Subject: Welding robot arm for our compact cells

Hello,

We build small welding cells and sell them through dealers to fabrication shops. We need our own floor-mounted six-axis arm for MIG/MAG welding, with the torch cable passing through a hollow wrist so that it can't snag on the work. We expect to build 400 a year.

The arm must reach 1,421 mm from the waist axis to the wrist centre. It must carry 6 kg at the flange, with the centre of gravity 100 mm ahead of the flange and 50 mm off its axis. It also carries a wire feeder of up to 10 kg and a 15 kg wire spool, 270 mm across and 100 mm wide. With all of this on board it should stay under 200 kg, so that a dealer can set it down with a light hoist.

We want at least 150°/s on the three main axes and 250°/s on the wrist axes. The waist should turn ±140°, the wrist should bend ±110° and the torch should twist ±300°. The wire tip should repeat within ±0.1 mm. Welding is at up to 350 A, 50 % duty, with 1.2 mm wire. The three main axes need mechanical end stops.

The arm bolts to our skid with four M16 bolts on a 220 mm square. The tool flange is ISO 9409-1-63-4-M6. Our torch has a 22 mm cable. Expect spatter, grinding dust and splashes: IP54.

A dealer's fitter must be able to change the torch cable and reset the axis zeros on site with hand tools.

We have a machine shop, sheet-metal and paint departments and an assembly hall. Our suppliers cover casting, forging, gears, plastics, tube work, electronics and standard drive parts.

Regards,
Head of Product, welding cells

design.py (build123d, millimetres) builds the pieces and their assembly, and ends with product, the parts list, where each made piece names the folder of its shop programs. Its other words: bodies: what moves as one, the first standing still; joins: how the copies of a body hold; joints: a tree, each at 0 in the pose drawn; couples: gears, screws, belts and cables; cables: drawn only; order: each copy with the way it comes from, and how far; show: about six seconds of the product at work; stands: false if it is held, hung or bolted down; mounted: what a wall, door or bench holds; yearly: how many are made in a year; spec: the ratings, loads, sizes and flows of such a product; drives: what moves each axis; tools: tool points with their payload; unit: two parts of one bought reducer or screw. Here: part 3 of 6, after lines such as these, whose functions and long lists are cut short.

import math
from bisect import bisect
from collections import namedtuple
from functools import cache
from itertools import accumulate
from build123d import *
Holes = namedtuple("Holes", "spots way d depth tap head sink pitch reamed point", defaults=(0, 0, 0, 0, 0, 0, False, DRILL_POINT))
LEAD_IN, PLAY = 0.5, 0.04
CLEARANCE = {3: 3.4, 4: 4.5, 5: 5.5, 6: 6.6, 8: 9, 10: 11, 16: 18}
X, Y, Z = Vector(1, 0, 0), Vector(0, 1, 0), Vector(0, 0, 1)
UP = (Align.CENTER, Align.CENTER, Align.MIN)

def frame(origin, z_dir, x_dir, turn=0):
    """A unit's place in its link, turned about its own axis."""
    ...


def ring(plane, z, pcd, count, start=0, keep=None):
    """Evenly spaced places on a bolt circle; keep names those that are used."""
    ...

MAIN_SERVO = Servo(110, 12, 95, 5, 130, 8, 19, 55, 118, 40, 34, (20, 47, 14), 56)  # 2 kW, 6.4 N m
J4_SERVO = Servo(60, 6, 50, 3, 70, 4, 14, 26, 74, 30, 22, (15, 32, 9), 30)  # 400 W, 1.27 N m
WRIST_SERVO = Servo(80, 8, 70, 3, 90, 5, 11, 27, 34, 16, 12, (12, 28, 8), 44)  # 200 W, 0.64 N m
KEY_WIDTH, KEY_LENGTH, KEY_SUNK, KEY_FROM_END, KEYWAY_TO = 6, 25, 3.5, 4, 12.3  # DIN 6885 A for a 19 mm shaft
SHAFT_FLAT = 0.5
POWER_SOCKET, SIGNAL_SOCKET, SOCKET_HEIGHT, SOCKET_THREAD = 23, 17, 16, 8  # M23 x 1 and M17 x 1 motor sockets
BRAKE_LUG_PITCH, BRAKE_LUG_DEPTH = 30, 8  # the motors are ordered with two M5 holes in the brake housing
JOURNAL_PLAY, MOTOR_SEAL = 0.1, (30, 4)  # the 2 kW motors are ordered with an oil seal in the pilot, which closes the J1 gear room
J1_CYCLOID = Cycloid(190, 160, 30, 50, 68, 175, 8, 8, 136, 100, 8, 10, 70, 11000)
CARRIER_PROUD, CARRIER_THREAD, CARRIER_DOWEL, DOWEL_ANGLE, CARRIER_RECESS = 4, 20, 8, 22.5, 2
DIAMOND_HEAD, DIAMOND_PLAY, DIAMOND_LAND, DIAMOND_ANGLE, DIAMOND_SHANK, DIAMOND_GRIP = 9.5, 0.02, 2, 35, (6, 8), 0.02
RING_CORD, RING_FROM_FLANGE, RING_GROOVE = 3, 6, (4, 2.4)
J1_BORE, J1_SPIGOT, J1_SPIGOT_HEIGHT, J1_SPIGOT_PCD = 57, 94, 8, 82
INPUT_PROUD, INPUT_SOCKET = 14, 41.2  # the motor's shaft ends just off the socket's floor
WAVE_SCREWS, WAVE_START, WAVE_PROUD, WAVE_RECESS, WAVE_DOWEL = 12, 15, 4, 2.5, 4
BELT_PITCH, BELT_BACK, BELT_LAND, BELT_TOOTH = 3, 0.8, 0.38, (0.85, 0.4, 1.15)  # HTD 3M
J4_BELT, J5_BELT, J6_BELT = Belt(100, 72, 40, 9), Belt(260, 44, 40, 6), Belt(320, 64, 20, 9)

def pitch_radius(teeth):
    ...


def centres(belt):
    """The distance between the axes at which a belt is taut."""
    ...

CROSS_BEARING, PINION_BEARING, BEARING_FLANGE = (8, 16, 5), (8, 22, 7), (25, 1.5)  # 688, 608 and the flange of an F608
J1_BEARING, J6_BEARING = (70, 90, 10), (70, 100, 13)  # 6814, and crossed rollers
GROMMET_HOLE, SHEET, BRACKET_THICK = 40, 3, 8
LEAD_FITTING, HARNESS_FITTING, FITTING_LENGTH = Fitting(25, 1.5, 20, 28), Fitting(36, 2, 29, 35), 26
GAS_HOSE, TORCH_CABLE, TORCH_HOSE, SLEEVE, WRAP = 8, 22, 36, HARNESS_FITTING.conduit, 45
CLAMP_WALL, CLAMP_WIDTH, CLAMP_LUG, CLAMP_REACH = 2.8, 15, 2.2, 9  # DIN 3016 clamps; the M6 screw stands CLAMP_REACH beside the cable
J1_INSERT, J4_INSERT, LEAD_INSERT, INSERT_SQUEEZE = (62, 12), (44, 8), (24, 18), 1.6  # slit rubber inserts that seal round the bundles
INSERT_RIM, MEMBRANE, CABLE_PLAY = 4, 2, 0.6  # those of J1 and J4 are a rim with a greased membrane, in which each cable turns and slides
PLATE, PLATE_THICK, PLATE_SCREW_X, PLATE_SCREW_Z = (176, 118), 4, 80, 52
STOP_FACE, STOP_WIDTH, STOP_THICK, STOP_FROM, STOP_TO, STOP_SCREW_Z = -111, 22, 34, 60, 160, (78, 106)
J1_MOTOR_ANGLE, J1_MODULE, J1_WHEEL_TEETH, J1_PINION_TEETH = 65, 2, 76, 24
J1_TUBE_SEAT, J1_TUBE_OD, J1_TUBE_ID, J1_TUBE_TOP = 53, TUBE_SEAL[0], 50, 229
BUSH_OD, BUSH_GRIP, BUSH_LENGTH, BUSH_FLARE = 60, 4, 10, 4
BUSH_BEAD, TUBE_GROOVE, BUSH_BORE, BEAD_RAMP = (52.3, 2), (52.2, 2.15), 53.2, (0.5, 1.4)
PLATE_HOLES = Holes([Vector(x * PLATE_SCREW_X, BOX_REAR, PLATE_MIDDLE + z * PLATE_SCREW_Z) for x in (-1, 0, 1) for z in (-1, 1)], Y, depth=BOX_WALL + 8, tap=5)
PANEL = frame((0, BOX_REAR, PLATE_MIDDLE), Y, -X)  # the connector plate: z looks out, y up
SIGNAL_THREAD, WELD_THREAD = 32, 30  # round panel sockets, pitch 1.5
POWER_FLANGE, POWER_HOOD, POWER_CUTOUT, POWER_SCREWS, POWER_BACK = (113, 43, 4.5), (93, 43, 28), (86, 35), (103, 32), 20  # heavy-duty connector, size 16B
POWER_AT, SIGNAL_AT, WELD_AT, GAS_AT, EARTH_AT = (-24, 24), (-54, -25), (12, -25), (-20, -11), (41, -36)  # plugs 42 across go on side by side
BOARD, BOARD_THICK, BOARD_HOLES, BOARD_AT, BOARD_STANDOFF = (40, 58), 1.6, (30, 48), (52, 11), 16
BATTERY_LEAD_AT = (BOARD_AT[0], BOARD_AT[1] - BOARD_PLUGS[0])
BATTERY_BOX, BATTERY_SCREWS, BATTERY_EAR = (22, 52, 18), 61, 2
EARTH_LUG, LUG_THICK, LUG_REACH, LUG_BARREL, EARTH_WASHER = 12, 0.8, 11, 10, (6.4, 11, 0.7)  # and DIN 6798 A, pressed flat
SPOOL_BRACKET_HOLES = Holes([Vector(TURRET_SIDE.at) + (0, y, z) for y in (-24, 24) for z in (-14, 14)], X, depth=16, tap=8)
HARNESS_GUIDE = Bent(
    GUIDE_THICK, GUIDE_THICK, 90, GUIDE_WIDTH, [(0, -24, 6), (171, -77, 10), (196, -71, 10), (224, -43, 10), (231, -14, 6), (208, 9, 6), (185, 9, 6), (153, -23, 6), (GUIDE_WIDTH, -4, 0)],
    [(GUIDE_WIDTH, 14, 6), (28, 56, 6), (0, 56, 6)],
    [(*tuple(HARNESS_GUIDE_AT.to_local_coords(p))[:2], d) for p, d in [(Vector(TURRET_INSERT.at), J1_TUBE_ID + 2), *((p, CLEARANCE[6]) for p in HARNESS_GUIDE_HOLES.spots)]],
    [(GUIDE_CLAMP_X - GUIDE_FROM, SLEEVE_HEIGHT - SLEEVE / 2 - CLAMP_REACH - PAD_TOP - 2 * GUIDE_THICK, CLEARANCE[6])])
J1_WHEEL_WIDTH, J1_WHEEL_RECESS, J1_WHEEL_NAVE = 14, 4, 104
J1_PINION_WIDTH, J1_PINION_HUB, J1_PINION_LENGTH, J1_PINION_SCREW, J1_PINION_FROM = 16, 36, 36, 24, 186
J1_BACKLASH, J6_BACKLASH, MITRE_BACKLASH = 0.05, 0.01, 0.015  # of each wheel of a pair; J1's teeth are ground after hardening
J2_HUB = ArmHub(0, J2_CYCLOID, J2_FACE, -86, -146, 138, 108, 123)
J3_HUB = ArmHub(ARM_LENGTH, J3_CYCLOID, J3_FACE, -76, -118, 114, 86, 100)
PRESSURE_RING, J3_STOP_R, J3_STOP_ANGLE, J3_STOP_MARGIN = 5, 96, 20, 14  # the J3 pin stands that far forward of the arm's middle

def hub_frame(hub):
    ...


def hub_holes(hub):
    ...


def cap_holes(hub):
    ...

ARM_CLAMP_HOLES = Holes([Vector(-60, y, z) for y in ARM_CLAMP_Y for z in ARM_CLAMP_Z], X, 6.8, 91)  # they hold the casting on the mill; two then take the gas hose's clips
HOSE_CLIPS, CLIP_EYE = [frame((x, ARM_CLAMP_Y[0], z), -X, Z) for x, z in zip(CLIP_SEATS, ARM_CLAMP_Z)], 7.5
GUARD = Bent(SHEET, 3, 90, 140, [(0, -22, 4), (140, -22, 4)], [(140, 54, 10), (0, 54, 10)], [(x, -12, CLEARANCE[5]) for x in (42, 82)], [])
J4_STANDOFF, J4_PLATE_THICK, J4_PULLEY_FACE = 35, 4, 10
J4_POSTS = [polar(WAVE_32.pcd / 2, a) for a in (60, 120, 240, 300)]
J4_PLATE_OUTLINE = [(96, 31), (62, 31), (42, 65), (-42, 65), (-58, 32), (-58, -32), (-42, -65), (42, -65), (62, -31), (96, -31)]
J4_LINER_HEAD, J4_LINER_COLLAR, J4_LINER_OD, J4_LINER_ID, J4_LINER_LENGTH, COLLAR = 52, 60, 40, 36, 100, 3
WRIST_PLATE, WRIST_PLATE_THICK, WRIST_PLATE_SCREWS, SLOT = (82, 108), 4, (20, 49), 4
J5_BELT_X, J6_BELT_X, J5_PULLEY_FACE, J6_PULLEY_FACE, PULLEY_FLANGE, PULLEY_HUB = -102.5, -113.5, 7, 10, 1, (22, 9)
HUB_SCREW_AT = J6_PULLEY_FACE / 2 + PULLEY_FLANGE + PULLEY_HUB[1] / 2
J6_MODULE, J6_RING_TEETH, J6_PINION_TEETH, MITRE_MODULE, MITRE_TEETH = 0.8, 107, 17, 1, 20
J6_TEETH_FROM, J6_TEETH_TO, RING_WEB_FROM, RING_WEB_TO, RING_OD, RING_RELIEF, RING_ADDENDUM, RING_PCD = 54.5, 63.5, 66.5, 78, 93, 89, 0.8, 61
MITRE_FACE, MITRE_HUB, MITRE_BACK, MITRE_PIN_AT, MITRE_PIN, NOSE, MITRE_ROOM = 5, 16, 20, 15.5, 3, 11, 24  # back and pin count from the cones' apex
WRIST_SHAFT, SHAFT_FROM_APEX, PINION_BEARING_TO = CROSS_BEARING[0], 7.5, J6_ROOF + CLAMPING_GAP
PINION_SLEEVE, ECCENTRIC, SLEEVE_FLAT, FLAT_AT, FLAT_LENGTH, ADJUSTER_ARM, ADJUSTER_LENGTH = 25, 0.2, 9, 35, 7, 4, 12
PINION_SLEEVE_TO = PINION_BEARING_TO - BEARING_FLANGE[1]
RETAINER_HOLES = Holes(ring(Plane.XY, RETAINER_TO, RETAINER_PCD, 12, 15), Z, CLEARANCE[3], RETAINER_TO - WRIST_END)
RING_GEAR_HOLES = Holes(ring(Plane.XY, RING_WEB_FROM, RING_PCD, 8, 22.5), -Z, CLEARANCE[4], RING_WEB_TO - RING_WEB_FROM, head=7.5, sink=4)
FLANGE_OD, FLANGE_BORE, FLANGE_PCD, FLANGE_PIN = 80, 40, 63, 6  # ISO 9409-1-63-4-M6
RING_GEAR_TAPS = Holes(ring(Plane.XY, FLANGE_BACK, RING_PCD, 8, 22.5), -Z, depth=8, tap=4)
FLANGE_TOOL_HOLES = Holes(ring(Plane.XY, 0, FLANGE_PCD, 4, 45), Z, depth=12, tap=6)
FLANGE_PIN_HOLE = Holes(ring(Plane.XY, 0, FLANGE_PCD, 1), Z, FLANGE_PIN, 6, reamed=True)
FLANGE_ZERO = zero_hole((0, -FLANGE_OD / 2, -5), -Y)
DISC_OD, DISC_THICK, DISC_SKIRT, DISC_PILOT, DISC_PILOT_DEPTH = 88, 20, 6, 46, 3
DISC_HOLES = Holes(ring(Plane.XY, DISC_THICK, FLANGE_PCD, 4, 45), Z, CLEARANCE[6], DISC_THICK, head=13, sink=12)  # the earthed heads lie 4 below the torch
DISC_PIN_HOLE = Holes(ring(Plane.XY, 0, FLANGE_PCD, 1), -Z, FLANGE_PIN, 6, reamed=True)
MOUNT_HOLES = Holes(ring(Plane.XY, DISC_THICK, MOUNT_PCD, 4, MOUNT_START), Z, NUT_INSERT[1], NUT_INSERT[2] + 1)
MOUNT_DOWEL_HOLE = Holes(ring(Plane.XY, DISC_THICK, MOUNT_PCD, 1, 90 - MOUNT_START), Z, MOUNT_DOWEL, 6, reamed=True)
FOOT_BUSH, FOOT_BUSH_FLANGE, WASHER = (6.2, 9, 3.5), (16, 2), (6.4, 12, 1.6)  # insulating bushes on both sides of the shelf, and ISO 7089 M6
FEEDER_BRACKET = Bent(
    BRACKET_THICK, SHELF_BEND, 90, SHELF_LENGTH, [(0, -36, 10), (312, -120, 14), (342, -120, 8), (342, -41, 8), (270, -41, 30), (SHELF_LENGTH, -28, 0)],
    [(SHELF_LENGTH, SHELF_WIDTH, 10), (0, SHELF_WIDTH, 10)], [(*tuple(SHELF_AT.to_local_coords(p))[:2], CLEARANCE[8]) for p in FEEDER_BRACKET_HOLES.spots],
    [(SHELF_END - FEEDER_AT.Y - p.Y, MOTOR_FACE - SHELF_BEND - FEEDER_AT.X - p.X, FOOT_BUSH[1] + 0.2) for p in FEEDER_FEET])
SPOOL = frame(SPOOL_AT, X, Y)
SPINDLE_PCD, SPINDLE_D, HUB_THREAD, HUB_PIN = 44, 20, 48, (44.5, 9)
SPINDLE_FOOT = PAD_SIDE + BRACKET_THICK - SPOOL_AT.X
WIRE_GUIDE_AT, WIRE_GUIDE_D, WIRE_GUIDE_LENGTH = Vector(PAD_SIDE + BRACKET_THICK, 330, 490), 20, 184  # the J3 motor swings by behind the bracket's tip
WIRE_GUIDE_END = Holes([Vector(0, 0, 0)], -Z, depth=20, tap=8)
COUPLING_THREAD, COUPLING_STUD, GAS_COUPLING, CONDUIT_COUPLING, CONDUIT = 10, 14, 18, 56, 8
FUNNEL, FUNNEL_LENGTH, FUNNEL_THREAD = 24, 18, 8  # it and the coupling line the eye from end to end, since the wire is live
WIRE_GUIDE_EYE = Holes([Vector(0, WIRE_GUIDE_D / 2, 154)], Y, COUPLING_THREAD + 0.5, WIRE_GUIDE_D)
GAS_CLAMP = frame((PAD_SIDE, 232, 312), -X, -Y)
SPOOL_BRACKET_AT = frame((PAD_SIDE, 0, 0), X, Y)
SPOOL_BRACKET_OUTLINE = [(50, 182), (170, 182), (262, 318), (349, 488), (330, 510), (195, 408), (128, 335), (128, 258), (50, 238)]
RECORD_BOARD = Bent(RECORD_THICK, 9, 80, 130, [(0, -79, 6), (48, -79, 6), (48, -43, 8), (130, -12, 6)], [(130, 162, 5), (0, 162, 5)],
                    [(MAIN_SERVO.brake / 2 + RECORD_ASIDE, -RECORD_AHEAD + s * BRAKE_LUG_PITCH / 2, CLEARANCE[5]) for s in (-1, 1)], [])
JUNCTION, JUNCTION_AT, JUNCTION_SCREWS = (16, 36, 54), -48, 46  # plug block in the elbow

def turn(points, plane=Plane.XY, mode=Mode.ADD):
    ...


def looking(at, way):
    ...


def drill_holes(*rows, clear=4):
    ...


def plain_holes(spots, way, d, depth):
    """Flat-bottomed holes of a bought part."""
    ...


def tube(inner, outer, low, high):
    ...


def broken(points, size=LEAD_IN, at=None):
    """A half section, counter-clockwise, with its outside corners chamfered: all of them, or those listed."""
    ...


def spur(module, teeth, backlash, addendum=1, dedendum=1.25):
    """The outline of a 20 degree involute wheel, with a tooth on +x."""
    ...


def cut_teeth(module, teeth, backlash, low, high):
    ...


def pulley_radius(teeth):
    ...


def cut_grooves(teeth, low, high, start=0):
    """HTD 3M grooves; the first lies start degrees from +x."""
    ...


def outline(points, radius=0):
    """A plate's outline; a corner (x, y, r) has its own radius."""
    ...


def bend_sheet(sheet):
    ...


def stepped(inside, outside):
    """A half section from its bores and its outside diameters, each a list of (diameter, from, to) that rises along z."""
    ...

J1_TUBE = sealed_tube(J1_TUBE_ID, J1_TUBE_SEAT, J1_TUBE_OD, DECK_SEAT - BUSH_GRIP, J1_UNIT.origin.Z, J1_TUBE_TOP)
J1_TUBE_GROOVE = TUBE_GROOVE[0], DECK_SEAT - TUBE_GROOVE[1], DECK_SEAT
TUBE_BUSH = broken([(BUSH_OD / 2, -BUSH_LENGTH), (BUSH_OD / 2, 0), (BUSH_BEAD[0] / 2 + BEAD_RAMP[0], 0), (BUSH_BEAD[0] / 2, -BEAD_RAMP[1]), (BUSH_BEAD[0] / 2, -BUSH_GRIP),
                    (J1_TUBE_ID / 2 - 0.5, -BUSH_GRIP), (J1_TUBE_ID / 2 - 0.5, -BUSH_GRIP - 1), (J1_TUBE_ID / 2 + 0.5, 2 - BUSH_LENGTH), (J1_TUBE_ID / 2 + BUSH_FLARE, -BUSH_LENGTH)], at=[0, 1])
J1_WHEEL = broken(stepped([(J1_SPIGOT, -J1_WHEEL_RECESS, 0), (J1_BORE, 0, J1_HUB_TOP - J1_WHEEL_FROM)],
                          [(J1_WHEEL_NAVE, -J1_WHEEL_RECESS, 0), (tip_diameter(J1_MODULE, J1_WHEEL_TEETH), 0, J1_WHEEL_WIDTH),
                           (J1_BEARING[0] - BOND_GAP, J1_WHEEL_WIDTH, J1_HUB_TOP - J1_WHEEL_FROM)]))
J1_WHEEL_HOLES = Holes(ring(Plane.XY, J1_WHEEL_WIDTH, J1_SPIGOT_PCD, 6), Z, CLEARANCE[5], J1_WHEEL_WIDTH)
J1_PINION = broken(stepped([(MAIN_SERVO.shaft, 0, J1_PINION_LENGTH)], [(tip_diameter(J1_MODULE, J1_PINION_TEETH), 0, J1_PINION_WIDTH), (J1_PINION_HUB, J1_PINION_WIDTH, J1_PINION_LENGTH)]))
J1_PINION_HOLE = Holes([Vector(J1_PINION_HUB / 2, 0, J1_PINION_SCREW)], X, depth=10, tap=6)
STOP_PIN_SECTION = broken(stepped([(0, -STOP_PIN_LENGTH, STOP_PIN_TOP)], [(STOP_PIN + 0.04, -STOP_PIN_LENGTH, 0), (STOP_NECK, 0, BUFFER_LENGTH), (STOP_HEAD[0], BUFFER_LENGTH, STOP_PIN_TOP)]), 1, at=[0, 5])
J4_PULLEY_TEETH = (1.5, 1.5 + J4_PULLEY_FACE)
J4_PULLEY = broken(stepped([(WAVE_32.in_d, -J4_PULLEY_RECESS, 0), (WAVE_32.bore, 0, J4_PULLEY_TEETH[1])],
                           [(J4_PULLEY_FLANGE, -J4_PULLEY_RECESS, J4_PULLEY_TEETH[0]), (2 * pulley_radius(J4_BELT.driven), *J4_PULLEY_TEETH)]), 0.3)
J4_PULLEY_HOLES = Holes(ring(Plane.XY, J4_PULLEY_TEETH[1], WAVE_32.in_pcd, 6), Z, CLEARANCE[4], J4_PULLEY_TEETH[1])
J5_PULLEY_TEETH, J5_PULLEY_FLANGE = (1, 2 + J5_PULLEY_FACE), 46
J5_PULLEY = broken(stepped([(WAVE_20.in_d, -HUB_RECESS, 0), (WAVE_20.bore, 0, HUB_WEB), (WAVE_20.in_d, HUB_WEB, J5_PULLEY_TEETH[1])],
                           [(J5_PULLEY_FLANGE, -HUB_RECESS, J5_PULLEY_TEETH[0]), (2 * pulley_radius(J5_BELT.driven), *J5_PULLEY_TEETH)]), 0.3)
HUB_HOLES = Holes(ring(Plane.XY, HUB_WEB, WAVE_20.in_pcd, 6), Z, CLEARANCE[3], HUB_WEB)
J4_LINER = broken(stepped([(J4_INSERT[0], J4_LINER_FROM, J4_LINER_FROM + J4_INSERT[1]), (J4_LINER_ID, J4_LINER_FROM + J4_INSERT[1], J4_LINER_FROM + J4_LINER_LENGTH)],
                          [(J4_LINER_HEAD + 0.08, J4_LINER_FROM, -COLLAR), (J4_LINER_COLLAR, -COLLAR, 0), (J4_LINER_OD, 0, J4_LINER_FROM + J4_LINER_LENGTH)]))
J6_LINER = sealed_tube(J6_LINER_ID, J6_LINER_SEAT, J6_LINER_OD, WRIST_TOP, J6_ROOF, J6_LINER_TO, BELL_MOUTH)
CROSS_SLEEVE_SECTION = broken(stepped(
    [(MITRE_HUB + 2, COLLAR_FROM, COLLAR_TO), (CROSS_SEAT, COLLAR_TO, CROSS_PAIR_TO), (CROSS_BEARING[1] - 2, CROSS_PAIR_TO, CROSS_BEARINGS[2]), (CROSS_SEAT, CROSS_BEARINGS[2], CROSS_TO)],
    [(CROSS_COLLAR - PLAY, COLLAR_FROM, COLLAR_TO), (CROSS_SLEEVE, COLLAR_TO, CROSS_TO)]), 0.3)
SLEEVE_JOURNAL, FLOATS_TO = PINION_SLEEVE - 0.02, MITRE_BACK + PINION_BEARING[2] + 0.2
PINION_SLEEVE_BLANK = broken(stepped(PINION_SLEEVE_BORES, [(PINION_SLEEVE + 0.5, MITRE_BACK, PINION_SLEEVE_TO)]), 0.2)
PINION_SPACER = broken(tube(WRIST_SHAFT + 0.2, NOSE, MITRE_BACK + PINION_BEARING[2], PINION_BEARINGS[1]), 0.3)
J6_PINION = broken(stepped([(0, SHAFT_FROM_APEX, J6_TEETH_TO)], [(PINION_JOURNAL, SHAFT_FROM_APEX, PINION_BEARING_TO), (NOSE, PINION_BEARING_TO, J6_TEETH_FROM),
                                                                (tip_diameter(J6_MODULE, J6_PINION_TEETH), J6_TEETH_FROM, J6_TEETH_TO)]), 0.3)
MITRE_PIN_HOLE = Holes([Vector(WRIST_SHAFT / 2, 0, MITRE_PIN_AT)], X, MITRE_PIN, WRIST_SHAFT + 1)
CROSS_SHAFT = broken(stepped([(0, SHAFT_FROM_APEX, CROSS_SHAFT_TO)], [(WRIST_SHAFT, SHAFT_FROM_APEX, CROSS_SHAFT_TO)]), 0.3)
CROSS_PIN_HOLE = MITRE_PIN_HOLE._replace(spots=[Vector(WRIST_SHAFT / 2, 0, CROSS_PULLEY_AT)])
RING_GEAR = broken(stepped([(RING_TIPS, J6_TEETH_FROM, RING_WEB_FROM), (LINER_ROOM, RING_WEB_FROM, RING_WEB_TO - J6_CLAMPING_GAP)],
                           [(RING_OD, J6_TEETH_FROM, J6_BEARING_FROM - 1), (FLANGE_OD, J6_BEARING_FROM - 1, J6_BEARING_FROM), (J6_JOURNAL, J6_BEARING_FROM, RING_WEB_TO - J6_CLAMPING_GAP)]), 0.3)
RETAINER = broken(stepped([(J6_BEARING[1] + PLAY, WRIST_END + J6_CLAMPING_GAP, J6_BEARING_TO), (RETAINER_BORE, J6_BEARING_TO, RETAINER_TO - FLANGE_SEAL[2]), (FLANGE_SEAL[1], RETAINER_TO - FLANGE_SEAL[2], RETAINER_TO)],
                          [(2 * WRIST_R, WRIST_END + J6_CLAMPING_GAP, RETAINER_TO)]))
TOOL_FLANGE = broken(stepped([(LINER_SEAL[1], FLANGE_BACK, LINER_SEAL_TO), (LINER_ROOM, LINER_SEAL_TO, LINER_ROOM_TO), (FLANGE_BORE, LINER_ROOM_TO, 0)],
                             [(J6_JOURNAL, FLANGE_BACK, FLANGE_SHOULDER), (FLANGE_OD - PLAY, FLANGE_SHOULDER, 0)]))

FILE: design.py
INSULATING_DISC = broken(stepped([(FLANGE_OD, -DISC_SKIRT, 0), (FLANGE_BORE, 0, DISC_THICK - DISC_PILOT_DEPTH), (DISC_PILOT, DISC_THICK - DISC_PILOT_DEPTH, DISC_THICK)], [(DISC_OD, -DISC_SKIRT, DISC_THICK)]))
WIRE_GUIDE = broken(stepped([(0, 0, WIRE_GUIDE_LENGTH)], [(WIRE_GUIDE_D, 0, WIRE_GUIDE_LENGTH)]), 1)


def make_j1_cable_tube():
    with BuildPart() as piece:
        turn(J1_TUBE)
        turn(tube(J1_TUBE_GROOVE[0], J1_TUBE_OD, *J1_TUBE_GROOVE[1:]), mode=Mode.SUBTRACT)  # for the bush's bead
    return piece.part


def make_tube_bush():
    with BuildPart() as bush:
        turn(TUBE_BUSH)
        turn(tube(0, BUSH_BORE, -BUSH_GRIP, -BUSH_BEAD[1]), mode=Mode.SUBTRACT)  # behind the bead
    return bush.part


def make_j1_wheel():
    with BuildPart() as wheel:
        turn(J1_WHEEL)
        drill_holes(J1_WHEEL_HOLES)
        cut_teeth(J1_MODULE, J1_WHEEL_TEETH, J1_BACKLASH, 0, J1_WHEEL_WIDTH)
    return wheel.part


def make_j1_pinion():
    with BuildPart() as pinion:
        turn(J1_PINION)
        Box(KEYWAY_TO, KEY_WIDTH, J1_PINION_LENGTH, align=(Align.MIN, Align.CENTER, Align.MIN), mode=Mode.SUBTRACT)
        drill_holes(J1_PINION_HOLE)
        cut_teeth(J1_MODULE, J1_PINION_TEETH, J1_BACKLASH, 0, J1_PINION_WIDTH)
    return pinion.part


def make_stop_pin():
    with BuildPart() as pin:
        turn(STOP_PIN_SECTION)
    return pin.part


def make_j4_pulley():
    with BuildPart() as pulley:
        turn(J4_PULLEY)
        cut_grooves(J4_BELT.driven, *J4_PULLEY_TEETH)
        drill_holes(J4_PULLEY_HOLES)
    return pulley.part


def make_j5_pulley():
    with BuildPart() as pulley:
        turn(J5_PULLEY)
        cut_grooves(J5_BELT.driven, *J5_PULLEY_TEETH)
        drill_holes(HUB_HOLES)
    return pulley.part


def ring_gaps():
    """The outline that is broached through the ring gear's rim; a gap lies on +x."""
    return spur(J6_MODULE, J6_RING_TEETH, -J6_BACKLASH, 1.25, RING_ADDENDUM + 0.1)


def make_j6_ring_gear():
    with BuildPart() as gear:
        turn(RING_GEAR)
        turn(tube(0, RING_RELIEF, J6_TEETH_TO, RING_WEB_FROM), mode=Mode.SUBTRACT)  # run-out for the teeth
        extrude(Pos(0, 0, J6_TEETH_FROM) * ring_gaps(), amount=J6_TEETH_TO - J6_TEETH_FROM, dir=Z, mode=Mode.SUBTRACT)
        drill_holes(RING_GEAR_HOLES, clear=1)
    return gear.part


def make_j6_retainer():
    with BuildPart() as retainer:
        turn(RETAINER)
        drill_holes(RETAINER_HOLES)
    return retainer.part


def make_j6_pinion_shaft():
    with BuildPart() as shaft:
        turn(J6_PINION)
        drill_holes(MITRE_PIN_HOLE)
        cut_teeth(J6_MODULE, J6_PINION_TEETH, J6_BACKLASH, J6_TEETH_FROM, J6_TEETH_TO)
    return shaft.part


def make_cross_shaft():
    with BuildPart() as shaft:
        turn(CROSS_SHAFT)
        drill_holes(MITRE_PIN_HOLE, CROSS_PIN_HOLE)
    return shaft.part


def make_pinion_sleeve():
    with BuildPart() as sleeve:
        turn(PINION_SLEEVE_BLANK)
        turn(tube(0, SLEEVE_JOURNAL, MITRE_BACK, PINION_SLEEVE_TO), Plane((0, ECCENTRIC, 0)), Mode.INTERSECT)  # the outside is ground off centre
        with Locations((0, -SLEEVE_FLAT, FLAT_AT)):  # flat for the set screws
            Box(PINION_SLEEVE, PINION_SLEEVE, FLAT_LENGTH, align=(Align.CENTER, Align.MAX, Align.CENTER), mode=Mode.SUBTRACT)
    return sleeve.part


def make_pinion_spacer():
    with BuildPart() as spacer:
        turn(PINION_SPACER)
    return spacer.part


def make_cross_sleeve():
    with BuildPart() as sleeve:
        turn(CROSS_SLEEVE_SECTION)
    return sleeve.part


def make_j4_liner():
    with BuildPart() as liner:
        turn(J4_LINER)
    return liner.part


def make_j6_liner():
    with BuildPart() as liner:
        turn(J6_LINER)
    return liner.part


def make_tool_flange():
    with BuildPart() as flange:
        turn(TOOL_FLANGE)
        drill_holes(RING_GEAR_TAPS, FLANGE_TOOL_HOLES, FLANGE_PIN_HOLE, FLANGE_ZERO)
    return flange.part


def make_insulating_disc():
    with BuildPart() as disc:
        turn(INSULATING_DISC)
        drill_holes(DISC_HOLES, DISC_PIN_HOLE, MOUNT_HOLES, MOUNT_DOWEL_HOLE)
    return disc.part


def make_wire_guide():
    with BuildPart() as guide:
        turn(WIRE_GUIDE)
        drill_holes(WIRE_GUIDE_END, WIRE_GUIDE_EYE)
    return guide.part


STOP_BLOCK_HOLES = Holes([Vector(z - STOP_FROM, 0, STOP_THICK) for z in STOP_SCREW_Z], Z, CLEARANCE[8], STOP_THICK, head=14, sink=9)
STOP_CORNER = 3


def make_stop_block():
    with BuildPart() as block:
        with BuildSketch():
            RectangleRounded(STOP_TO - STOP_FROM, STOP_WIDTH, STOP_CORNER, align=(Align.MIN, Align.CENTER))
        extrude(amount=STOP_THICK)
        drill_holes(STOP_BLOCK_HOLES)
    return block.part


# ---------------------------------------------------------------- Sheet pieces
# A flat piece: its outline, its holes (x, y, d), its slots along x (x, y, width), its tapped holes (x, y, M) and its windows (x, y, width, height).
Plate = namedtuple("Plate", "thick outline holes slots taps windows", defaults=((), (), ()))


def rectangle(width, height, radius):
    return [(x * width / 2, y * height / 2, radius) for x, y in ((1, 1), (-1, 1), (-1, -1), (1, -1))]


def in_plane(plane, spots, size):
    return [(round(p.X, 3), round(p.Y, 3), size) for p in map(plane.to_local_coords, spots)]


def motor_taps(servo, x=0):
    return in_plane(Plane.XY, ring(Plane((x, 0, 0)), 0, servo.pcd, 4, 45), servo.screw)


BOARD_POSTS = [(x * BOARD_HOLES[0] / 2, y * BOARD_HOLES[1] / 2) for x in (-1, 1) for y in (-1, 1)]
POWER_TAPS = [(POWER_AT[0] + x * POWER_SCREWS[0] / 2, POWER_AT[1] + y * POWER_SCREWS[1] / 2, 4) for x in (-1, 1) for y in (-1, 1)]
BATTERY_TAPS = [(BOARD_AT[0], BOARD_AT[1] + s * BATTERY_SCREWS / 2, 4) for s in (-1, 1)]
CONNECTOR_PLATE = Plate(PLATE_THICK, rectangle(*PLATE, 6), [
    *in_plane(PANEL, PLATE_HOLES.spots, CLEARANCE[5]), (*SIGNAL_AT, SIGNAL_THREAD + 0.5), (*WELD_AT, WELD_THREAD + 0.5), (*BATTERY_LEAD_AT, 8),
    *((BOARD_AT[0] + x, BOARD_AT[1] + y, CLEARANCE[3]) for x, y in BOARD_POSTS)], taps=[(*EARTH_AT, 6), (*GAS_AT, COUPLING_THREAD), *BATTERY_TAPS, *POWER_TAPS], windows=[(*POWER_AT, *POWER_CUTOUT)])
J4_MOTOR_PLATE = Plate(J4_PLATE_THICK, [(*p, 6) for p in J4_PLATE_OUTLINE], [(0, 0, J4_LINER_OD + 8), (centres(J4_BELT), 0, J4_SERVO.pilot + 0.3)],
                       [(*p, CLEARANCE[5]) for p in J4_POSTS], [*motor_taps(J4_SERVO, centres(J4_BELT)), *((JUNCTION_AT, s * JUNCTION_SCREWS / 2, 3) for s in (-1, 1))])
WRIST_PLATE_CORNER = [(WRIST_PLATE[0] / 2, WRIST_SERVO.square / 2), (WRIST_PLATE_SCREWS[0] + 10, WRIST_PLATE[1] / 2)]
WRIST_PLATE_OUTLINE = [(sx * x, sy * y, 5) for sx, sy in ((1, 1), (-1, 1), (-1, -1), (1, -1)) for x, y in WRIST_PLATE_CORNER[::sx * sy]]
WRIST_MOTOR_PLATE = Plate(WRIST_PLATE_THICK, WRIST_PLATE_OUTLINE, [(0, 0, WRIST_SERVO.pilot + 0.3)],
                          [(x * WRIST_PLATE_SCREWS[0], y * WRIST_PLATE_SCREWS[1], CLEARANCE[4]) for x in (-1, 1) for y in (-1, 1)], motor_taps(WRIST_SERVO))
SPINDLE_HOLES = ring(SPOOL, SPINDLE_FOOT, SPINDLE_PCD, 3)
SPOOL_BRACKET = Plate(BRACKET_THICK, [(*p, 14) for p in SPOOL_BRACKET_OUTLINE], [
    *in_plane(SPOOL_BRACKET_AT, [*SPOOL_BRACKET_HOLES.spots, WIRE_GUIDE_AT], CLEARANCE[8]), *in_plane(SPOOL_BRACKET_AT, SPINDLE_HOLES, CLEARANCE[6]), (165, 260, 44), (265, 410, 40)],
    taps=in_plane(SPOOL_BRACKET_AT, [GAS_CLAMP.from_local_coords((GAS_HOSE / 2 + CLAMP_REACH, 0, 0))], 6))


def hub_cap(hub):
    """Its outline is a diameter."""
    return Plate(SHEET, hub.boss - 2, in_plane(hub_frame(hub), cap_holes(hub).spots, CLEARANCE[4]))


def pressure_ring(hub):
    """It spreads the carrier screws' load over the casting."""
    od = hub.opening - 7
    return Plate(PRESSURE_RING, od, [(0, 0, 2 * hub.unit.out_pcd - od), *in_plane(hub_frame(hub), hub_holes(hub).spots, CLEARANCE[hub.unit.out_screw])])


def cut_plate(plate):
    with BuildSketch() as blank:
        add(outline(plate.outline)) if isinstance(plate.outline, list) else Circle(plate.outline / 2)
        for x, y, d in [*plate.holes, *plate.taps]:
            with Locations((x, y)):
                Circle(d / 2, mode=Mode.SUBTRACT)
        for x, y, width in plate.slots:
            with Locations((x, y)):
                SlotCenterToCenter(SLOT, width, mode=Mode.SUBTRACT)
        for x, y, *size in plate.windows:
            with Locations((x, y)):
                RectangleRounded(*size, 2, mode=Mode.SUBTRACT)
    extrude(blank.sketch, amount=plate.thick, dir=Z)


def make_connector_plate():
    with BuildPart() as plate:
        cut_plate(CONNECTOR_PLATE)
    return plate.part


def make_j4_motor_plate():
    with BuildPart() as plate:
        cut_plate(J4_MOTOR_PLATE)
    return plate.part


def make_wrist_motor_plate():
    with BuildPart() as plate:
        cut_plate(WRIST_MOTOR_PLATE)
    return plate.part


def make_spool_bracket():
    with BuildPart() as bracket:
        cut_plate(SPOOL_BRACKET)
    return bracket.part


def make_j2_cap():
    with BuildPart() as cap:
        cut_plate(hub_cap(J2_HUB))
    return cap.part


def make_j3_cap():
    with BuildPart() as cap:
        cut_plate(hub_cap(J3_HUB))
    return cap.part


def make_j2_pressure_ring():
    with BuildPart() as plate:
        cut_plate(pressure_ring(J2_HUB))
    return plate.part


def make_j3_pressure_ring():
    with BuildPart() as plate:
        cut_plate(pressure_ring(J3_HUB))
    return plate.part


def make_harness_guide():
    with BuildPart() as guide:
        bend_sheet(HARNESS_GUIDE)
    return guide.part


def make_j3_guard():
    with BuildPart() as guard:
        bend_sheet(GUARD)
    return guard.part


def make_feeder_bracket():
    with BuildPart() as bracket:
        bend_sheet(FEEDER_BRACKET)
    return bracket.part


def make_record_board():
    with BuildPart() as board:
        bend_sheet(RECORD_BOARD)
    return board.part


BOARD_CORNER, BOARD_HOLE = 3, 3.2


def make_battery_board():
    with BuildPart() as board:
        with BuildSketch():
            RectangleRounded(*BOARD, BOARD_CORNER)
            with Locations(*BOARD_POSTS):
                Circle(BOARD_HOLE / 2, mode=Mode.SUBTRACT)
        extrude(amount=BOARD_THICK)
    return board.part


# ---------------------------------------------------------------- Bought: servo motors (flange on z = 0, shaft toward -z)
def octagon(servo, low, high):
    """The motor's body, with its corners cut back for the screws."""
    with BuildSketch(Plane.XY.offset(low)) as barrel:
        Rectangle(servo.square, servo.square)
        across = servo.pcd - 2 * servo.screw
        Rectangle(across, across, rotation=45, mode=Mode.INTERSECT)
    extrude(barrel.sketch, amount=high - low)


def socket_at(servo, signal):
    """The top of a motor socket."""
    if signal:
        return Vector(0, encoder_radius(servo) + SOCKET_HEIGHT, servo.stator + servo.brake + servo.encoder / 2)
    return Vector(0, servo.square / 2 + SOCKET_HEIGHT, servo.stator - 24)


def encoder_radius(servo):
    return 0.4 * servo.square


def bearing_places(servo):
    return 0, servo.stator - servo.bearing[2] - 1


def make_servo_stator(servo):
    _, od, width = servo.bearing
    with BuildPart() as stator:
        with BuildSketch():
            RectangleRounded(servo.square, servo.square, servo.screw)
        extrude(amount=servo.flange)
        octagon(servo, servo.flange, servo.stator)
        turn(broken(tube(0, servo.pilot - PLAY, -servo.pilot_height, 0), at=[1]))
        plain_holes(ring(Plane.XY, servo.flange, servo.pcd, 4, 45), Z, CLEARANCE[servo.screw], servo.flange)
        front, rear = bearing_places(servo)
        turn(stepped([(0, -servo.pilot_height, servo.stator)], [(servo.bearing[0] + 1, -servo.pilot_height, front), (od, front, front + width), (servo.drum + 1, front + width, rear),
                                                                (od, rear, rear + width), (servo.bearing[0] + 1, rear + width, servo.stator)]), mode=Mode.SUBTRACT)
        if servo is MAIN_SERVO:
            turn(tube(0, MOTOR_SEAL[0], -servo.pilot_height, MOTOR_SEAL[1] - servo.pilot_height), mode=Mode.SUBTRACT)
        if servo.square > 100:
            turn(tube(0, POWER_SOCKET, -SOCKET_HEIGHT - 1, 0), looking(socket_at(servo, False), Y))
        elif servo is J4_SERVO:
            with Locations((servo.square / 2, 0, servo.stator - 10)):  # socket for the power and brake lead
                Box(7, 16, 12, align=(Align.MIN, Align.CENTER, Align.CENTER))
    return stator.part


def make_servo_rotor(servo):
    journal, width = servo.bearing[0] - JOURNAL_PLAY, servo.bearing[2]
    front, rear = bearing_places(servo)
    disc, code = servo.stator + servo.brake / 2, servo.stator + servo.brake + servo.encoder / 2
    with BuildPart() as rotor:
        turn(broken(stepped([(0, -servo.shaft_length, code)], [
            (servo.shaft - 0.02, -servo.shaft_length, -servo.pilot_height), (journal, -servo.pilot_height, front + width + 0.5), (servo.drum, front + width + 0.5, rear - 0.5),
            (journal, rear - 0.5, disc - 2), (0.6 * servo.square, disc - 2, disc + 2), (journal, disc + 2, code - 1), (0.45 * servo.square, code - 1, code)]), at=[0]))
        if servo.square > 100:
            with BuildSketch(key_plane(servo)):
                SlotOverall(KEY_LENGTH, KEY_WIDTH)
            extrude(amount=KEY_WIDTH, mode=Mode.SUBTRACT)
        else:
            with Locations((servo.shaft / 2 - SHAFT_FLAT, 0, -servo.shaft_length)):
                Box(2, servo.shaft, servo.shaft_length - servo.pilot_height - 1, align=(Align.MIN, Align.CENTER, Align.MIN), mode=Mode.SUBTRACT)
    return rotor.part


def key_plane(servo):
    return frame((servo.shaft / 2 - KEY_SUNK, 0, KEY_FROM_END + KEY_LENGTH / 2 - servo.shaft_length), X, Z)


def brake_lugs(servo):
    return [Vector(s * BRAKE_LUG_PITCH / 2, servo.square / 2, servo.stator + servo.brake / 2) for s in (-1, 1)]


def make_servo_brake(servo):
    low, high = servo.stator, servo.stator + servo.brake
    with BuildPart() as brake:
        octagon(servo, low, high)
        chamfer(brake.edges().group_by(Axis.Z)[0] + brake.edges().group_by(Axis.Z)[-1], 1)
        turn(tube(0, servo.bearing[0] + 1, low, high), mode=Mode.SUBTRACT)
        turn(tube(0, 0.6 * servo.square + 2, (low + high) / 2 - 2.2, (low + high) / 2 + 2.2), mode=Mode.SUBTRACT)  # released: the disc runs free
        if servo.square > 100:
            plain_holes(brake_lugs(servo), Y, 5, BRAKE_LUG_DEPTH)
    return brake.part


def make_servo_encoder(servo):
    low, r = servo.stator + servo.brake, encoder_radius(servo)
    high, wall = low + servo.encoder, servo.encoder / 5
    with BuildPart() as encoder:
        turn(broken([(r - wall, low), (r, low), (r, high), (0, high), (0, high - wall), (r - wall, high - wall)], wall, at=[2]))
        if servo.square > 100:
            turn(tube(0, SIGNAL_SOCKET, -SOCKET_HEIGHT - 2, 0), looking(socket_at(servo, True), Y))
    return encoder.part


def make_sealed_bearing(bore, od, width):
    with BuildPart() as bearing:
        turn(broken(tube(bore, od, 0, width), 0.3))
    return bearing.part


def make_motor_plug(thread):
    """An angled plug; z = 0 is the top of its socket, and the cable leaves toward +x."""
    r = thread / 2 + 2.5
    with BuildPart() as plug:
        turn(broken([(thread / 2, -SOCKET_THREAD), (r, -SOCKET_THREAD), (r, 8), (r - 2, 8), (r - 2, 2 * r + 8), (0, 2 * r + 8), (0, 0), (thread / 2, 0)], 1, at=[1, 2, 4]))
        turn(broken(stepped([(0, 0, 3 * r)], [(2 * r - 7, 0, 2 * r), (2 * r - 4, 2 * r, 3 * r)]), 1, at=[3]), looking((0, 0, r + 8), X))
    return plug.part


# ---------------------------------------------------------------- Bought: cycloidal reducers (output face on z = 0, body toward +z)
def main_bearing_places(unit):
    return 14, unit.length - 16


def make_cycloid_case(unit):
    groove = unit.flange_to + RING_FROM_FLANGE
    front, rear = main_bearing_places(unit)
    pilot, root = unit.body - PLAY, unit.body - 2 * RING_GROOVE[1]
    with BuildPart() as case:
        turn(broken(stepped(
            [(unit.carrier + 12, CARRIER_PROUD, front - 2), (unit.carrier + 8, front - 2, front + 12), (unit.carrier - 12, front + 12, rear), (unit.carrier + 8, rear, unit.length)],
            [(pilot, CARRIER_PROUD, unit.flange_from), (unit.od, unit.flange_from, unit.flange_to), (pilot, unit.flange_to, groove - RING_GROOVE[0] / 2),
             (root, groove - RING_GROOVE[0] / 2, groove + RING_GROOVE[0] / 2), (pilot, groove + RING_GROOVE[0] / 2, unit.length)]), at=[0, 2, 3, 9]))
        plain_holes(ring(Plane.XY, unit.flange_to, unit.pcd, unit.screws, 180 / unit.screws), Z, CLEARANCE[unit.screw], unit.flange_to - unit.flange_from)
    return case.part


def make_cycloid_carrier(unit):
    front, rear = main_bearing_places(unit)
    bores = [(unit.shaft + 0.6, 0, unit.length)] if unit is J1_CYCLOID else [(5, 0, 5), (unit.shaft + 0.6, 5, unit.length)]
    with BuildPart() as carrier:
        turn(broken(stepped(bores, [(unit.carrier - PLAY, 0, front - 0.1), (unit.carrier - 14.1, front - 0.1, rear + 12.1), (unit.carrier - 4, rear + 12.1, unit.length)]), at=[0]))
        plain_holes(ring(Plane.XY, 0, unit.out_pcd, unit.out_screws), -Z, unit.out_screw, CARRIER_THREAD)
        plain_holes(ring(Plane.XY, 0, unit.out_pcd, 1, DOWEL_ANGLE), -Z, CARRIER_DOWEL + 0.02, 10)
    return carrier.part


def make_cycloid_bearing(unit):
    return make_sealed_bearing(unit.carrier - 14, unit.carrier + 8, 12)

def make_cycloid_input(unit):
    with BuildPart() as shaft:
        if unit is J1_CYCLOID:
            top = unit.length + J1_SPIGOT_HEIGHT
            turn(broken(stepped([(J1_BORE, 2, top)], [(unit.shaft, 2, unit.length + 0.4), (J1_SPIGOT - PLAY, unit.length + 0.4, top)]), at=[3]))
            plain_holes(ring(Plane.XY, top, J1_SPIGOT_PCD, 6), Z, 5, 7.2)
        else:
            top = unit.length + INPUT_PROUD
            turn(broken(stepped([(0, 5.4, top - INPUT_SOCKET), (MAIN_SERVO.shaft, top - INPUT_SOCKET, top)], [(unit.shaft, 5.4, top)]), at=[1, 2]))
            with Locations((0, 0, top - INPUT_SOCKET)):
                Box(KEYWAY_TO, KEY_WIDTH, INPUT_SOCKET, align=(Align.MIN, Align.CENTER, Align.MIN), mode=Mode.SUBTRACT)
    return shaft.part


# ---------------------------------------------------------------- Bought: hollow strain-wave units (seat on z = 0, output toward +z)
def make_wave_housing(unit):
    top = unit.out_z - WAVE_PROUD
    with BuildPart() as housing:
        turn(broken(stepped([(unit.shaft + 0.9, -unit.depth, 2), (unit.out_d + 0.9, 2, top)],
                            [(unit.body - PLAY, -unit.depth, 0), (unit.od, 0, unit.flange), (unit.body, unit.flange, top)]), at=[0, 3, 5]))
        plain_holes(ring(Plane.XY, unit.flange, unit.pcd, WAVE_SCREWS, WAVE_START), Z, CLEARANCE[unit.screw], unit.flange)
    return housing.part


def make_wave_output(unit):
    with BuildPart() as output:
        turn(broken(tube(unit.shaft + 0.9, unit.out_d - PLAY, 2.3, unit.out_z), at=[2]))
        plain_holes(ring(Plane.XY, unit.out_z, unit.out_pcd, unit.out_screws), Z, unit.out_screw, 1.5 * unit.out_screw + 1)
        plain_holes(ring(Plane.XY, unit.out_z, unit.out_pcd, 1, unit.dowel), Z, WAVE_DOWEL + 0.02, 7)
    return output.part


def make_wave_input(unit):
    with BuildPart() as shaft:
        turn(broken(stepped([(unit.bore, unit.in_z, unit.out_z - 1)], [(unit.in_d - PLAY, unit.in_z, -unit.depth - 0.4), (unit.shaft, -unit.depth - 0.4, unit.out_z - 1)]), 0.3, at=[0]))
        plain_holes(ring(Plane.XY, unit.in_z, unit.in_pcd, 6), -Z, unit.in_screw, 1.5 * unit.in_screw)
    return shaft.part


# ---------------------------------------------------------------- Bought: drive parts
def make_belt(belt):
    """The driven pulley is at the origin, the motor's on +x; a tooth lies on -x."""
    r1, r2, c = pitch_radius(belt.driven), pitch_radius(belt.motor), centres(belt)
    a = math.asin((r1 - r2) / c)
    arc, run, length = r1 * (math.pi / 2 + a), c * math.cos(a), belt.teeth * BELT_PITCH

    def along(s, h):
        s %= length
        side, s = (1, s) if s <= length / 2 else (-1, length - s)
        if s < arc:
            return -(r1 + h) * math.cos(s / r1), side * (r1 + h) * math.sin(s / r1)
        if s < arc + run:
            return (r1 + h) * math.sin(a) + (s - arc) * math.cos(a), side * ((r1 + h) * math.cos(a) - (s - arc) * math.sin(a))
        return c + (r2 + h) * math.cos((length / 2 - s) / r2), side * (r2 + h) * math.sin((length / 2 - s) / r2)

    foot, tip, deep = BELT_TOOTH
    tooth = [(-foot, 0.02), (-tip, -deep), (tip, -deep), (foot, 0.02)]
    teeth = Wire.make_polygon([along(k * BELT_PITCH + u, h - BELT_LAND) for k in range(belt.teeth) for u, h in tooth])
    p = [along(s, BELT_BACK) for s in (-arc, 0, arc, arc + run, length / 2, -arc - run)]
    back = Wire([Edge.make_three_point_arc(*p[:3]), Edge.make_line(p[2], p[3]), Edge.make_three_point_arc(*p[3:]), Edge.make_line(p[5], p[0])])
    with BuildPart() as loop:
        extrude(Face(back, [teeth]).moved(Pos(0, 0, -belt.width / 2)), amount=belt.width, dir=Z)
    return loop.part


def make_pulley(teeth, bore, width, screw, turn_by=0, nose=0, hub=False, pinned=False):
    """Flanged, with a set screw or a cross pin on +x: in the middle of its face, or of its hub."""
    r, end = pulley_radius(teeth), width / 2 + PULLEY_FLANGE
    with BuildPart() as pulley:
        turn(tube(bore, 2 * r, -width / 2, width / 2))
        cut_grooves(teeth, -width / 2, width / 2, turn_by)
        turn(tube(bore, 2 * r + 4, width / 2, end))
        turn(tube(bore, 2 * r + 4, -end, -width / 2))
        if nose:
            turn(tube(bore, NOSE, -end - nose, -end))
        if hub:
            turn(tube(bore, PULLEY_HUB[0], end, end + PULLEY_HUB[1]))
        plain_holes([Vector(r + 3, 0, HUB_SCREW_AT * hub)], X, screw, (r + 3) * (2 if pinned else 1))
    return pulley.part


def make_mitre_gear():
    """The cones' apex is at the origin; a gap and the cross pin lie on +x."""
    pitch, lean = MITRE_MODULE * MITRE_TEETH / 2, math.sqrt(0.5)
    cone = pitch / lean
    toe, pressure = 1 - MITRE_FACE / cone, math.radians(20)
    tip, root = ((pitch + h * lean, pitch - h * lean) for h in (MITRE_MODULE, -1.25 * MITRE_MODULE))

    def flank(h, side):
        a = math.acos(min(cone * math.cos(pressure) / (cone + h), 1))
        angle = ((math.pi * MITRE_MODULE / 2 + MITRE_BACKLASH) / (2 * cone) - math.tan(pressure) + pressure + math.tan(a) - a) / lean
        ray = Vector((pitch + h * lean) * math.cos(angle), side * (pitch + h * lean) * math.sin(angle), pitch - h * lean)
        return ray * (cone / ray.dot(Vector(lean, 0, lean)))

    heights = [-1.25, -0.6, -0.2, 0.2, 0.6, 1.2]
    gap = [flank(h * MITRE_MODULE, 1) for h in heights] + [flank(h * MITRE_MODULE, -1) for h in heights[::-1]]
    cutter = Solid.make_loft([Wire.make_polygon([p * size for p in gap]) for size in (0.55, 1.15)], ruled=True)
    bore = WRIST_SHAFT / 2
    with BuildPart() as gear:
        turn([(bore, root[1] * toe + 0.2), (root[0] * toe - 0.2, root[1] * toe + 0.2), (tip[0] * toe, tip[1] * toe), tip, (MITRE_HUB / 2, 2 * pitch - MITRE_HUB / 2),
              (MITRE_HUB / 2, MITRE_BACK - 1), (NOSE / 2, MITRE_BACK - 1), (NOSE / 2, MITRE_BACK), (bore, MITRE_BACK)])
        with PolarLocations(0, MITRE_TEETH):
            add(cutter, mode=Mode.SUBTRACT)
        plain_holes([Vector(MITRE_HUB / 2, 0, MITRE_PIN_AT)], X, MITRE_PIN, MITRE_HUB)
    return gear.part


def make_bearing_ring(size, outer, flanged=False):
    bore, od, width = size
    race = bore + (0.45 if size is J6_BEARING else 0.32) * (od - bore)
    with BuildPart() as bearing:
        turn(broken(tube(race + 0.1, od, 0, width), 0.3, at=[1, 2]) if outer else tube(bore, race, 0, width))
        if flanged:
            turn(tube(od - 1, BEARING_FLANGE[0], width - BEARING_FLANGE[1], width))
    return bearing.part


def make_lip_seal(bore, od, width):
    r, room = bore / 2, (od - bore) / 2
    reach = min(width, room)
    shell = [(0.93, 0), (1, 0.1), (1, 0.9), (0.93, 1), (0.76, 1), (0.72, 0.95), (0.72, 0.28)]
    lip = [(0.3, 0.28), (0.25, 0.42), (0.36, 0.6), (0.36, 0.88), (0.23, 0.95), (0, 0.72), (0.2, 0.28), (0.22, 0)]
    with BuildPart() as seal:
        turn([(r + a * room, b * width) for a, b in shell] + [(r + a * reach, b * width) for a, b in lip])
    return seal.part


def ring_bore(unit):
    return unit.body - 2 * RING_GROOVE[1]


def make_o_ring(unit):
    with BuildPart() as o_ring:
        Torus((ring_bore(unit) + RING_CORD) / 2, RING_CORD / 2)
    return o_ring.part


def make_key():
    with BuildPart() as key:
        with BuildSketch():
            SlotOverall(KEY_LENGTH, KEY_WIDTH)
        extrude(amount=KEY_WIDTH)
    return key.part


# ---------------------------------------------------------------- Bought: fasteners and fittings
CAP_HEAD = {3: (5.5, 2.5), 4: (7, 3), 5: (8.5, 4), 6: (10, 5), 8: (13, 6), 10: (16, 8), 16: (24, 14)}  # ISO 4762: head and key


def hexagon(across, low, high, mode=Mode.ADD):
    with BuildSketch(Plane.XY.offset(low)) as flats:
        RegularPolygon(across / 2, 6, major_radius=False)
    extrude(flats.sketch, amount=high - low, mode=mode)


@cache
def make_cap_screw(m, length):
    head, key = CAP_HEAD[m]
    with BuildPart() as screw:
        turn(broken(stepped([(0, -length, m)], [(m, -length, 0), (head, 0, m)]), m / 10, at=[0, 3]))
        hexagon(key, 0.45 * m, m, Mode.SUBTRACT)
    return screw.part


@cache
def make_set_screw(m, length):
    with BuildPart() as screw:
        turn(broken(tube(0, m, -length, 0), 0.12 * m, at=[1]))
        hexagon(m / 2, -0.4 * m, 0, Mode.SUBTRACT)
    return screw.part


@cache
def make_dowel(d, length):
    with BuildPart() as dowel:
        turn(broken(tube(0, d, 0, length), d / 12))
    return dowel.part


def make_diamond_pin(d, length):
    """The shank lies under z = 0. Four flats relieve the head along x."""
    r, shank, lead = (d - DIAMOND_PLAY) / 2, (DIAMOND_SHANK[0] + DIAMOND_GRIP) / 2, LEAD_IN
    land = math.sqrt(r * r - DIAMOND_LAND ** 2 / 4)
    waist = DIAMOND_LAND / 2 + land * math.tan(math.radians(DIAMOND_ANGLE))
    tip = waist / math.tan(math.radians(DIAMOND_ANGLE))
    with BuildPart() as pin:
        turn([(0, DIAMOND_HEAD - length), (shank - lead, DIAMOND_HEAD - length), (shank, DIAMOND_HEAD - length + lead), (shank, 0),
              (r, 0), (r, DIAMOND_HEAD - lead), (r - lead, DIAMOND_HEAD), (0, DIAMOND_HEAD)])
        with BuildSketch():
            Circle(d)
            Polygon((waist, 0), (0, tip), (-waist, 0), (0, -tip), mode=Mode.SUBTRACT)
        extrude(amount=DIAMOND_HEAD, mode=Mode.SUBTRACT)
    return pin.part


def make_spring_pin(d, length):
    """ISO 8752, as fitted. Its slot lies in the line of the load, on +x."""
    with BuildPart() as pin:
        turn(broken(tube(0.6 * d, d, 0, length), d / 10, at=[1, 2]))
        Box(d, 0.12 * d, length, align=(Align.MIN, Align.CENTER, Align.MIN), mode=Mode.SUBTRACT)
    return pin.part


def make_ring(bore, od, thick):
    """A washer, a buffer or a threaded insert."""
    with BuildPart() as piece:
        turn(tube(bore, od, 0, thick))
    return piece.part


def make_foot_bush():
    """Its flange lies on z = 0, and its neck goes down into the hole."""
    bore, neck, length = FOOT_BUSH
    with BuildPart() as bush:
        turn(stepped([(bore, -length, FOOT_BUSH_FLANGE[1])], [(neck, -length, 0), (FOOT_BUSH_FLANGE[0], 0, FOOT_BUSH_FLANGE[1])]))
    return bush.part


def make_cable_clamp(d):
    """It lies on z = 0, with the cable along y and the screw on +x."""
    reach = d / 2 + CLAMP_REACH
    with BuildPart() as clamp:
        with BuildSketch():
            with Locations((reach, 0)):
                Circle(CLAMP_WIDTH / 2)
            Rectangle(reach, CLAMP_WIDTH, align=(Align.MIN, Align.CENTER))
            with Locations((reach, 0)):
                Circle(WASHER[0] / 2, mode=Mode.SUBTRACT)
        extrude(amount=CLAMP_LUG)
        turn(tube(d, d + 2 * CLAMP_WALL - 0.2, -CLAMP_WIDTH / 2, CLAMP_WIDTH / 2), Plane((0, 0, d / 2 + CLAMP_WALL), z_dir=Y))
    return clamp.part


def make_cable_insert(size, bundle, squeeze=0, play=0):
    d, thick = size
    with BuildPart() as insert:
        turn(broken(tube(0, d + INSERT_SQUEEZE / (2 if play else 1), 0, thick + squeeze), 1))
        if play:
            turn(tube(0, d - 2 * INSERT_RIM, 0, thick + squeeze - MEMBRANE), mode=Mode.SUBTRACT)
        for hole, x, y in bundle.values():
            plain_holes([Vector(x, y, 0)], -Z, hole + play, thick + squeeze)
    return insert.part


def make_m6_nut():
    with BuildPart() as nut:
        hexagon(10, 0, 5.2)
        turn(broken(tube(0, 12, 0, 5.2), 1), mode=Mode.INTERSECT)
        turn(tube(0, 6, 0, 5.2), mode=Mode.SUBTRACT)
    return nut.part


def make_earth_lug():
    """Its crimp barrel stands up at the end of the tongue, on +x."""
    with BuildPart() as lug:
        with BuildSketch():
            Circle(EARTH_LUG / 2)
            SlotCenterPoint((LUG_REACH / 2, 0), (0, 0), 6)
            Circle(WASHER[0] / 2, mode=Mode.SUBTRACT)
        extrude(amount=LUG_THICK)
        turn(tube(3.5, 5, LUG_THICK, LUG_BARREL), Plane((LUG_REACH, 0, 0)))
    return lug.part


def make_standoff(m, across, length, stud):
    """Tapped at the top; below it has a stud, or is tapped too."""
    with BuildPart() as post:
        hexagon(across, 0, length)
        turn(tube(0, m, length - 2 * m - 1, length), mode=Mode.SUBTRACT)
        turn(tube(0, m, -stud, 0) if stud else tube(0, m, 0, 2 * m + 1), mode=Mode.ADD if stud else Mode.SUBTRACT)
    return post.part


def make_grease_nipple():
    with BuildPart() as nipple:
        turn([(1.25, -5.5), (2.4, -5.5), (3, -4.9), (3, 3), (2.45, 4.4), (2.45, 5.8), (3.25, 6.8), (3.25, 7.9), (1.6, 10.5), (1, 10.5), (1, 10), (0, 10), (0, 3), (1.25, 3)])
        with BuildSketch():
            RegularPolygon(3.5, 6, major_radius=False, rotation=30)
            Circle(1.25, mode=Mode.SUBTRACT)
        extrude(amount=3)
        with Locations((0, 0, 9.6)):
            Sphere(0.9)  # the ball that closes it
    return nipple.part


def make_gas_coupling():
    """The hose is pushed in at the top; the gas bottle's line comes to its stud, outside the plate."""
    with BuildPart() as coupling:
        hexagon(14, 0, 6)
        turn(broken(stepped([(0, -COUPLING_STUD, GAS_COUPLING)], [(COUPLING_THREAD, -COUPLING_STUD, 0), (13, 0, GAS_COUPLING)]), at=[0, 3]))
        turn(tube(0, 5, -COUPLING_STUD, GAS_COUPLING), mode=Mode.SUBTRACT)
    return coupling.part


def make_conduit_coupling():
    """It grips the wire conduit, and its long sleeve keeps it from kinking. Its stud goes right through the guide."""
    stud, low = COUPLING_THREAD / 2, -WIRE_GUIDE_D - FUNNEL_THREAD
    with BuildPart() as coupling:
        hexagon(16, 0, 6)
        turn(broken([(0, low), (stud, low), (stud, 0), (7.5, 0), (7.5, 24), (5.5, CONDUIT_COUPLING), (0, CONDUIT_COUPLING)], at=[1]))
        turn(stepped([(0, low, CONDUIT_COUPLING)], [(3, low, 6), (CONDUIT + 0.2, 6, CONDUIT_COUPLING)]), mode=Mode.SUBTRACT)
    return coupling.part


def make_wire_funnel():
    """The coupling's nut; its mouth takes the wire from anywhere on the spool."""
    r, floor = FUNNEL / 2, FUNNEL_THREAD + 0.5
    with BuildPart() as funnel:
        turn([(COUPLING_THREAD / 2, 0), (r - 4, 0), (r - 4, floor), (r, FUNNEL_LENGTH - 3), (r, FUNNEL_LENGTH), (r - 1.5, FUNNEL_LENGTH), (1.2, floor + 1.5), (1.2, floor), (COUPLING_THREAD / 2, floor)])
    return funnel.part


def make_hose_clip():
    """Its slit stem snaps in behind the wall, and the hose runs through its eye along x."""
    stem, barb, wall, tip = ARM_CLAMP_HOLES.d / 2 - 0.1, ARM_CLAMP_HOLES.d / 2 + 0.5, 11.5, 16
    with BuildPart() as clip:
        turn(broken([(0, -tip), (stem - 1, -tip), (barb, -wall - 0.5), (barb, -wall), (stem, -wall), (stem, 0), (5.5, 0), (5.5, 3), (0, 3)], at=[7]))
        with Locations((0, 0, -tip)):
            Box(2.4, 10, tip - 2, align=UP, mode=Mode.SUBTRACT)
        turn(tube(GAS_HOSE + 0.2, GAS_HOSE + 4, -2.5, 2.5), Plane((0, 0, CLIP_EYE), z_dir=X))
    return clip.part


def make_grommet(bore):
    """The panel's outer face lies on z = 0."""
    flange = 2.2
    with BuildPart() as grommet:
        with Locations((0, 0, flange / 2), (0, 0, -SHEET - flange / 2)):
            Cylinder(GROMMET_HOLE / 2 + 4, flange)
        fillet(grommet.edges(), 0.4 * flange)
        turn(tube(0, GROMMET_HOLE, -SHEET, 0))
        turn(tube(0, bore, -SHEET - flange, flange), mode=Mode.SUBTRACT)
        fillet(grommet.edges().filter_by(GeomType.CIRCLE).filter_by(lambda e: abs(e.radius - bore / 2) < 0.01), 0.2 * flange)
    return grommet.part


def make_conduit_fitting(size):
    with BuildPart() as fitting:
        hexagon(size.thread + 7, 0, 6)
        turn(broken(stepped([(0, -9, FITTING_LENGTH)], [(size.thread, -9, 0), (size.thread + 5, 0, 10), (size.conduit + 7, 10, FITTING_LENGTH)]), 1, at=[0, 5]))
        turn(stepped([(0, -9, FITTING_LENGTH)], [(size.bore, -9, 12), (size.conduit + 0.2, 12, FITTING_LENGTH)]), mode=Mode.SUBTRACT)
    return fitting.part


def make_power_socket():
    with BuildPart() as socket:
        with BuildSketch():
            RectangleRounded(*POWER_FLANGE[:2], 4)
            with GridLocations(*POWER_SCREWS, 2, 2):
                Circle(CLEARANCE[4] / 2, mode=Mode.SUBTRACT)
        extrude(amount=POWER_FLANGE[2])
        with BuildSketch():
            RectangleRounded(*POWER_HOOD[:2], 5)
        extrude(amount=POWER_HOOD[2])
        with BuildSketch() as insert:
            RectangleRounded(POWER_CUTOUT[0] - 2, POWER_CUTOUT[1] - 1, 3)
        extrude(amount=-POWER_BACK)
        extrude(Pos(0, 0, POWER_HOOD[2]) * insert.sketch, amount=-12, mode=Mode.SUBTRACT)
    return socket.part


def make_panel_socket(thread):
    with BuildPart() as socket:
        turn(broken(stepped([(thread - 6, -14, -2), (0, -2, 12), (thread - 6, 12, 26)], [(thread, -14, 0), (thread + 6, 0, 4), (thread, 4, 18), (thread + 2, 18, 22), (thread, 22, 26)]), at=[0, 3, 9]))
    return socket.part


def make_socket_nut(thread):
    with BuildPart() as nut:
        turn(broken(tube(thread, thread + 6, 0, 6), at=[1, 2]))
        with Locations((0, 0, 3)):
            with PolarLocations(thread / 2 + 3, 4):
                Box(2, 4, 6, mode=Mode.SUBTRACT)
    return nut.part


def make_eared_box(size, screws, m):
    """The battery box and the plug block: a case with a screw ear at each end."""
    with BuildPart() as case:
        Box(*size, align=UP)
        fillet(case.edges().group_by(Axis.Z)[-1] + case.edges().filter_by(Axis.Z), 2)
        with BuildSketch():
            SlotCenterToCenter(screws, 2.5 * m, rotation=90)
            with Locations((0, screws / 2), (0, -screws / 2)):
                Circle(CLEARANCE[m] / 2, mode=Mode.SUBTRACT)
        extrude(amount=BATTERY_EAR)
    return case.part
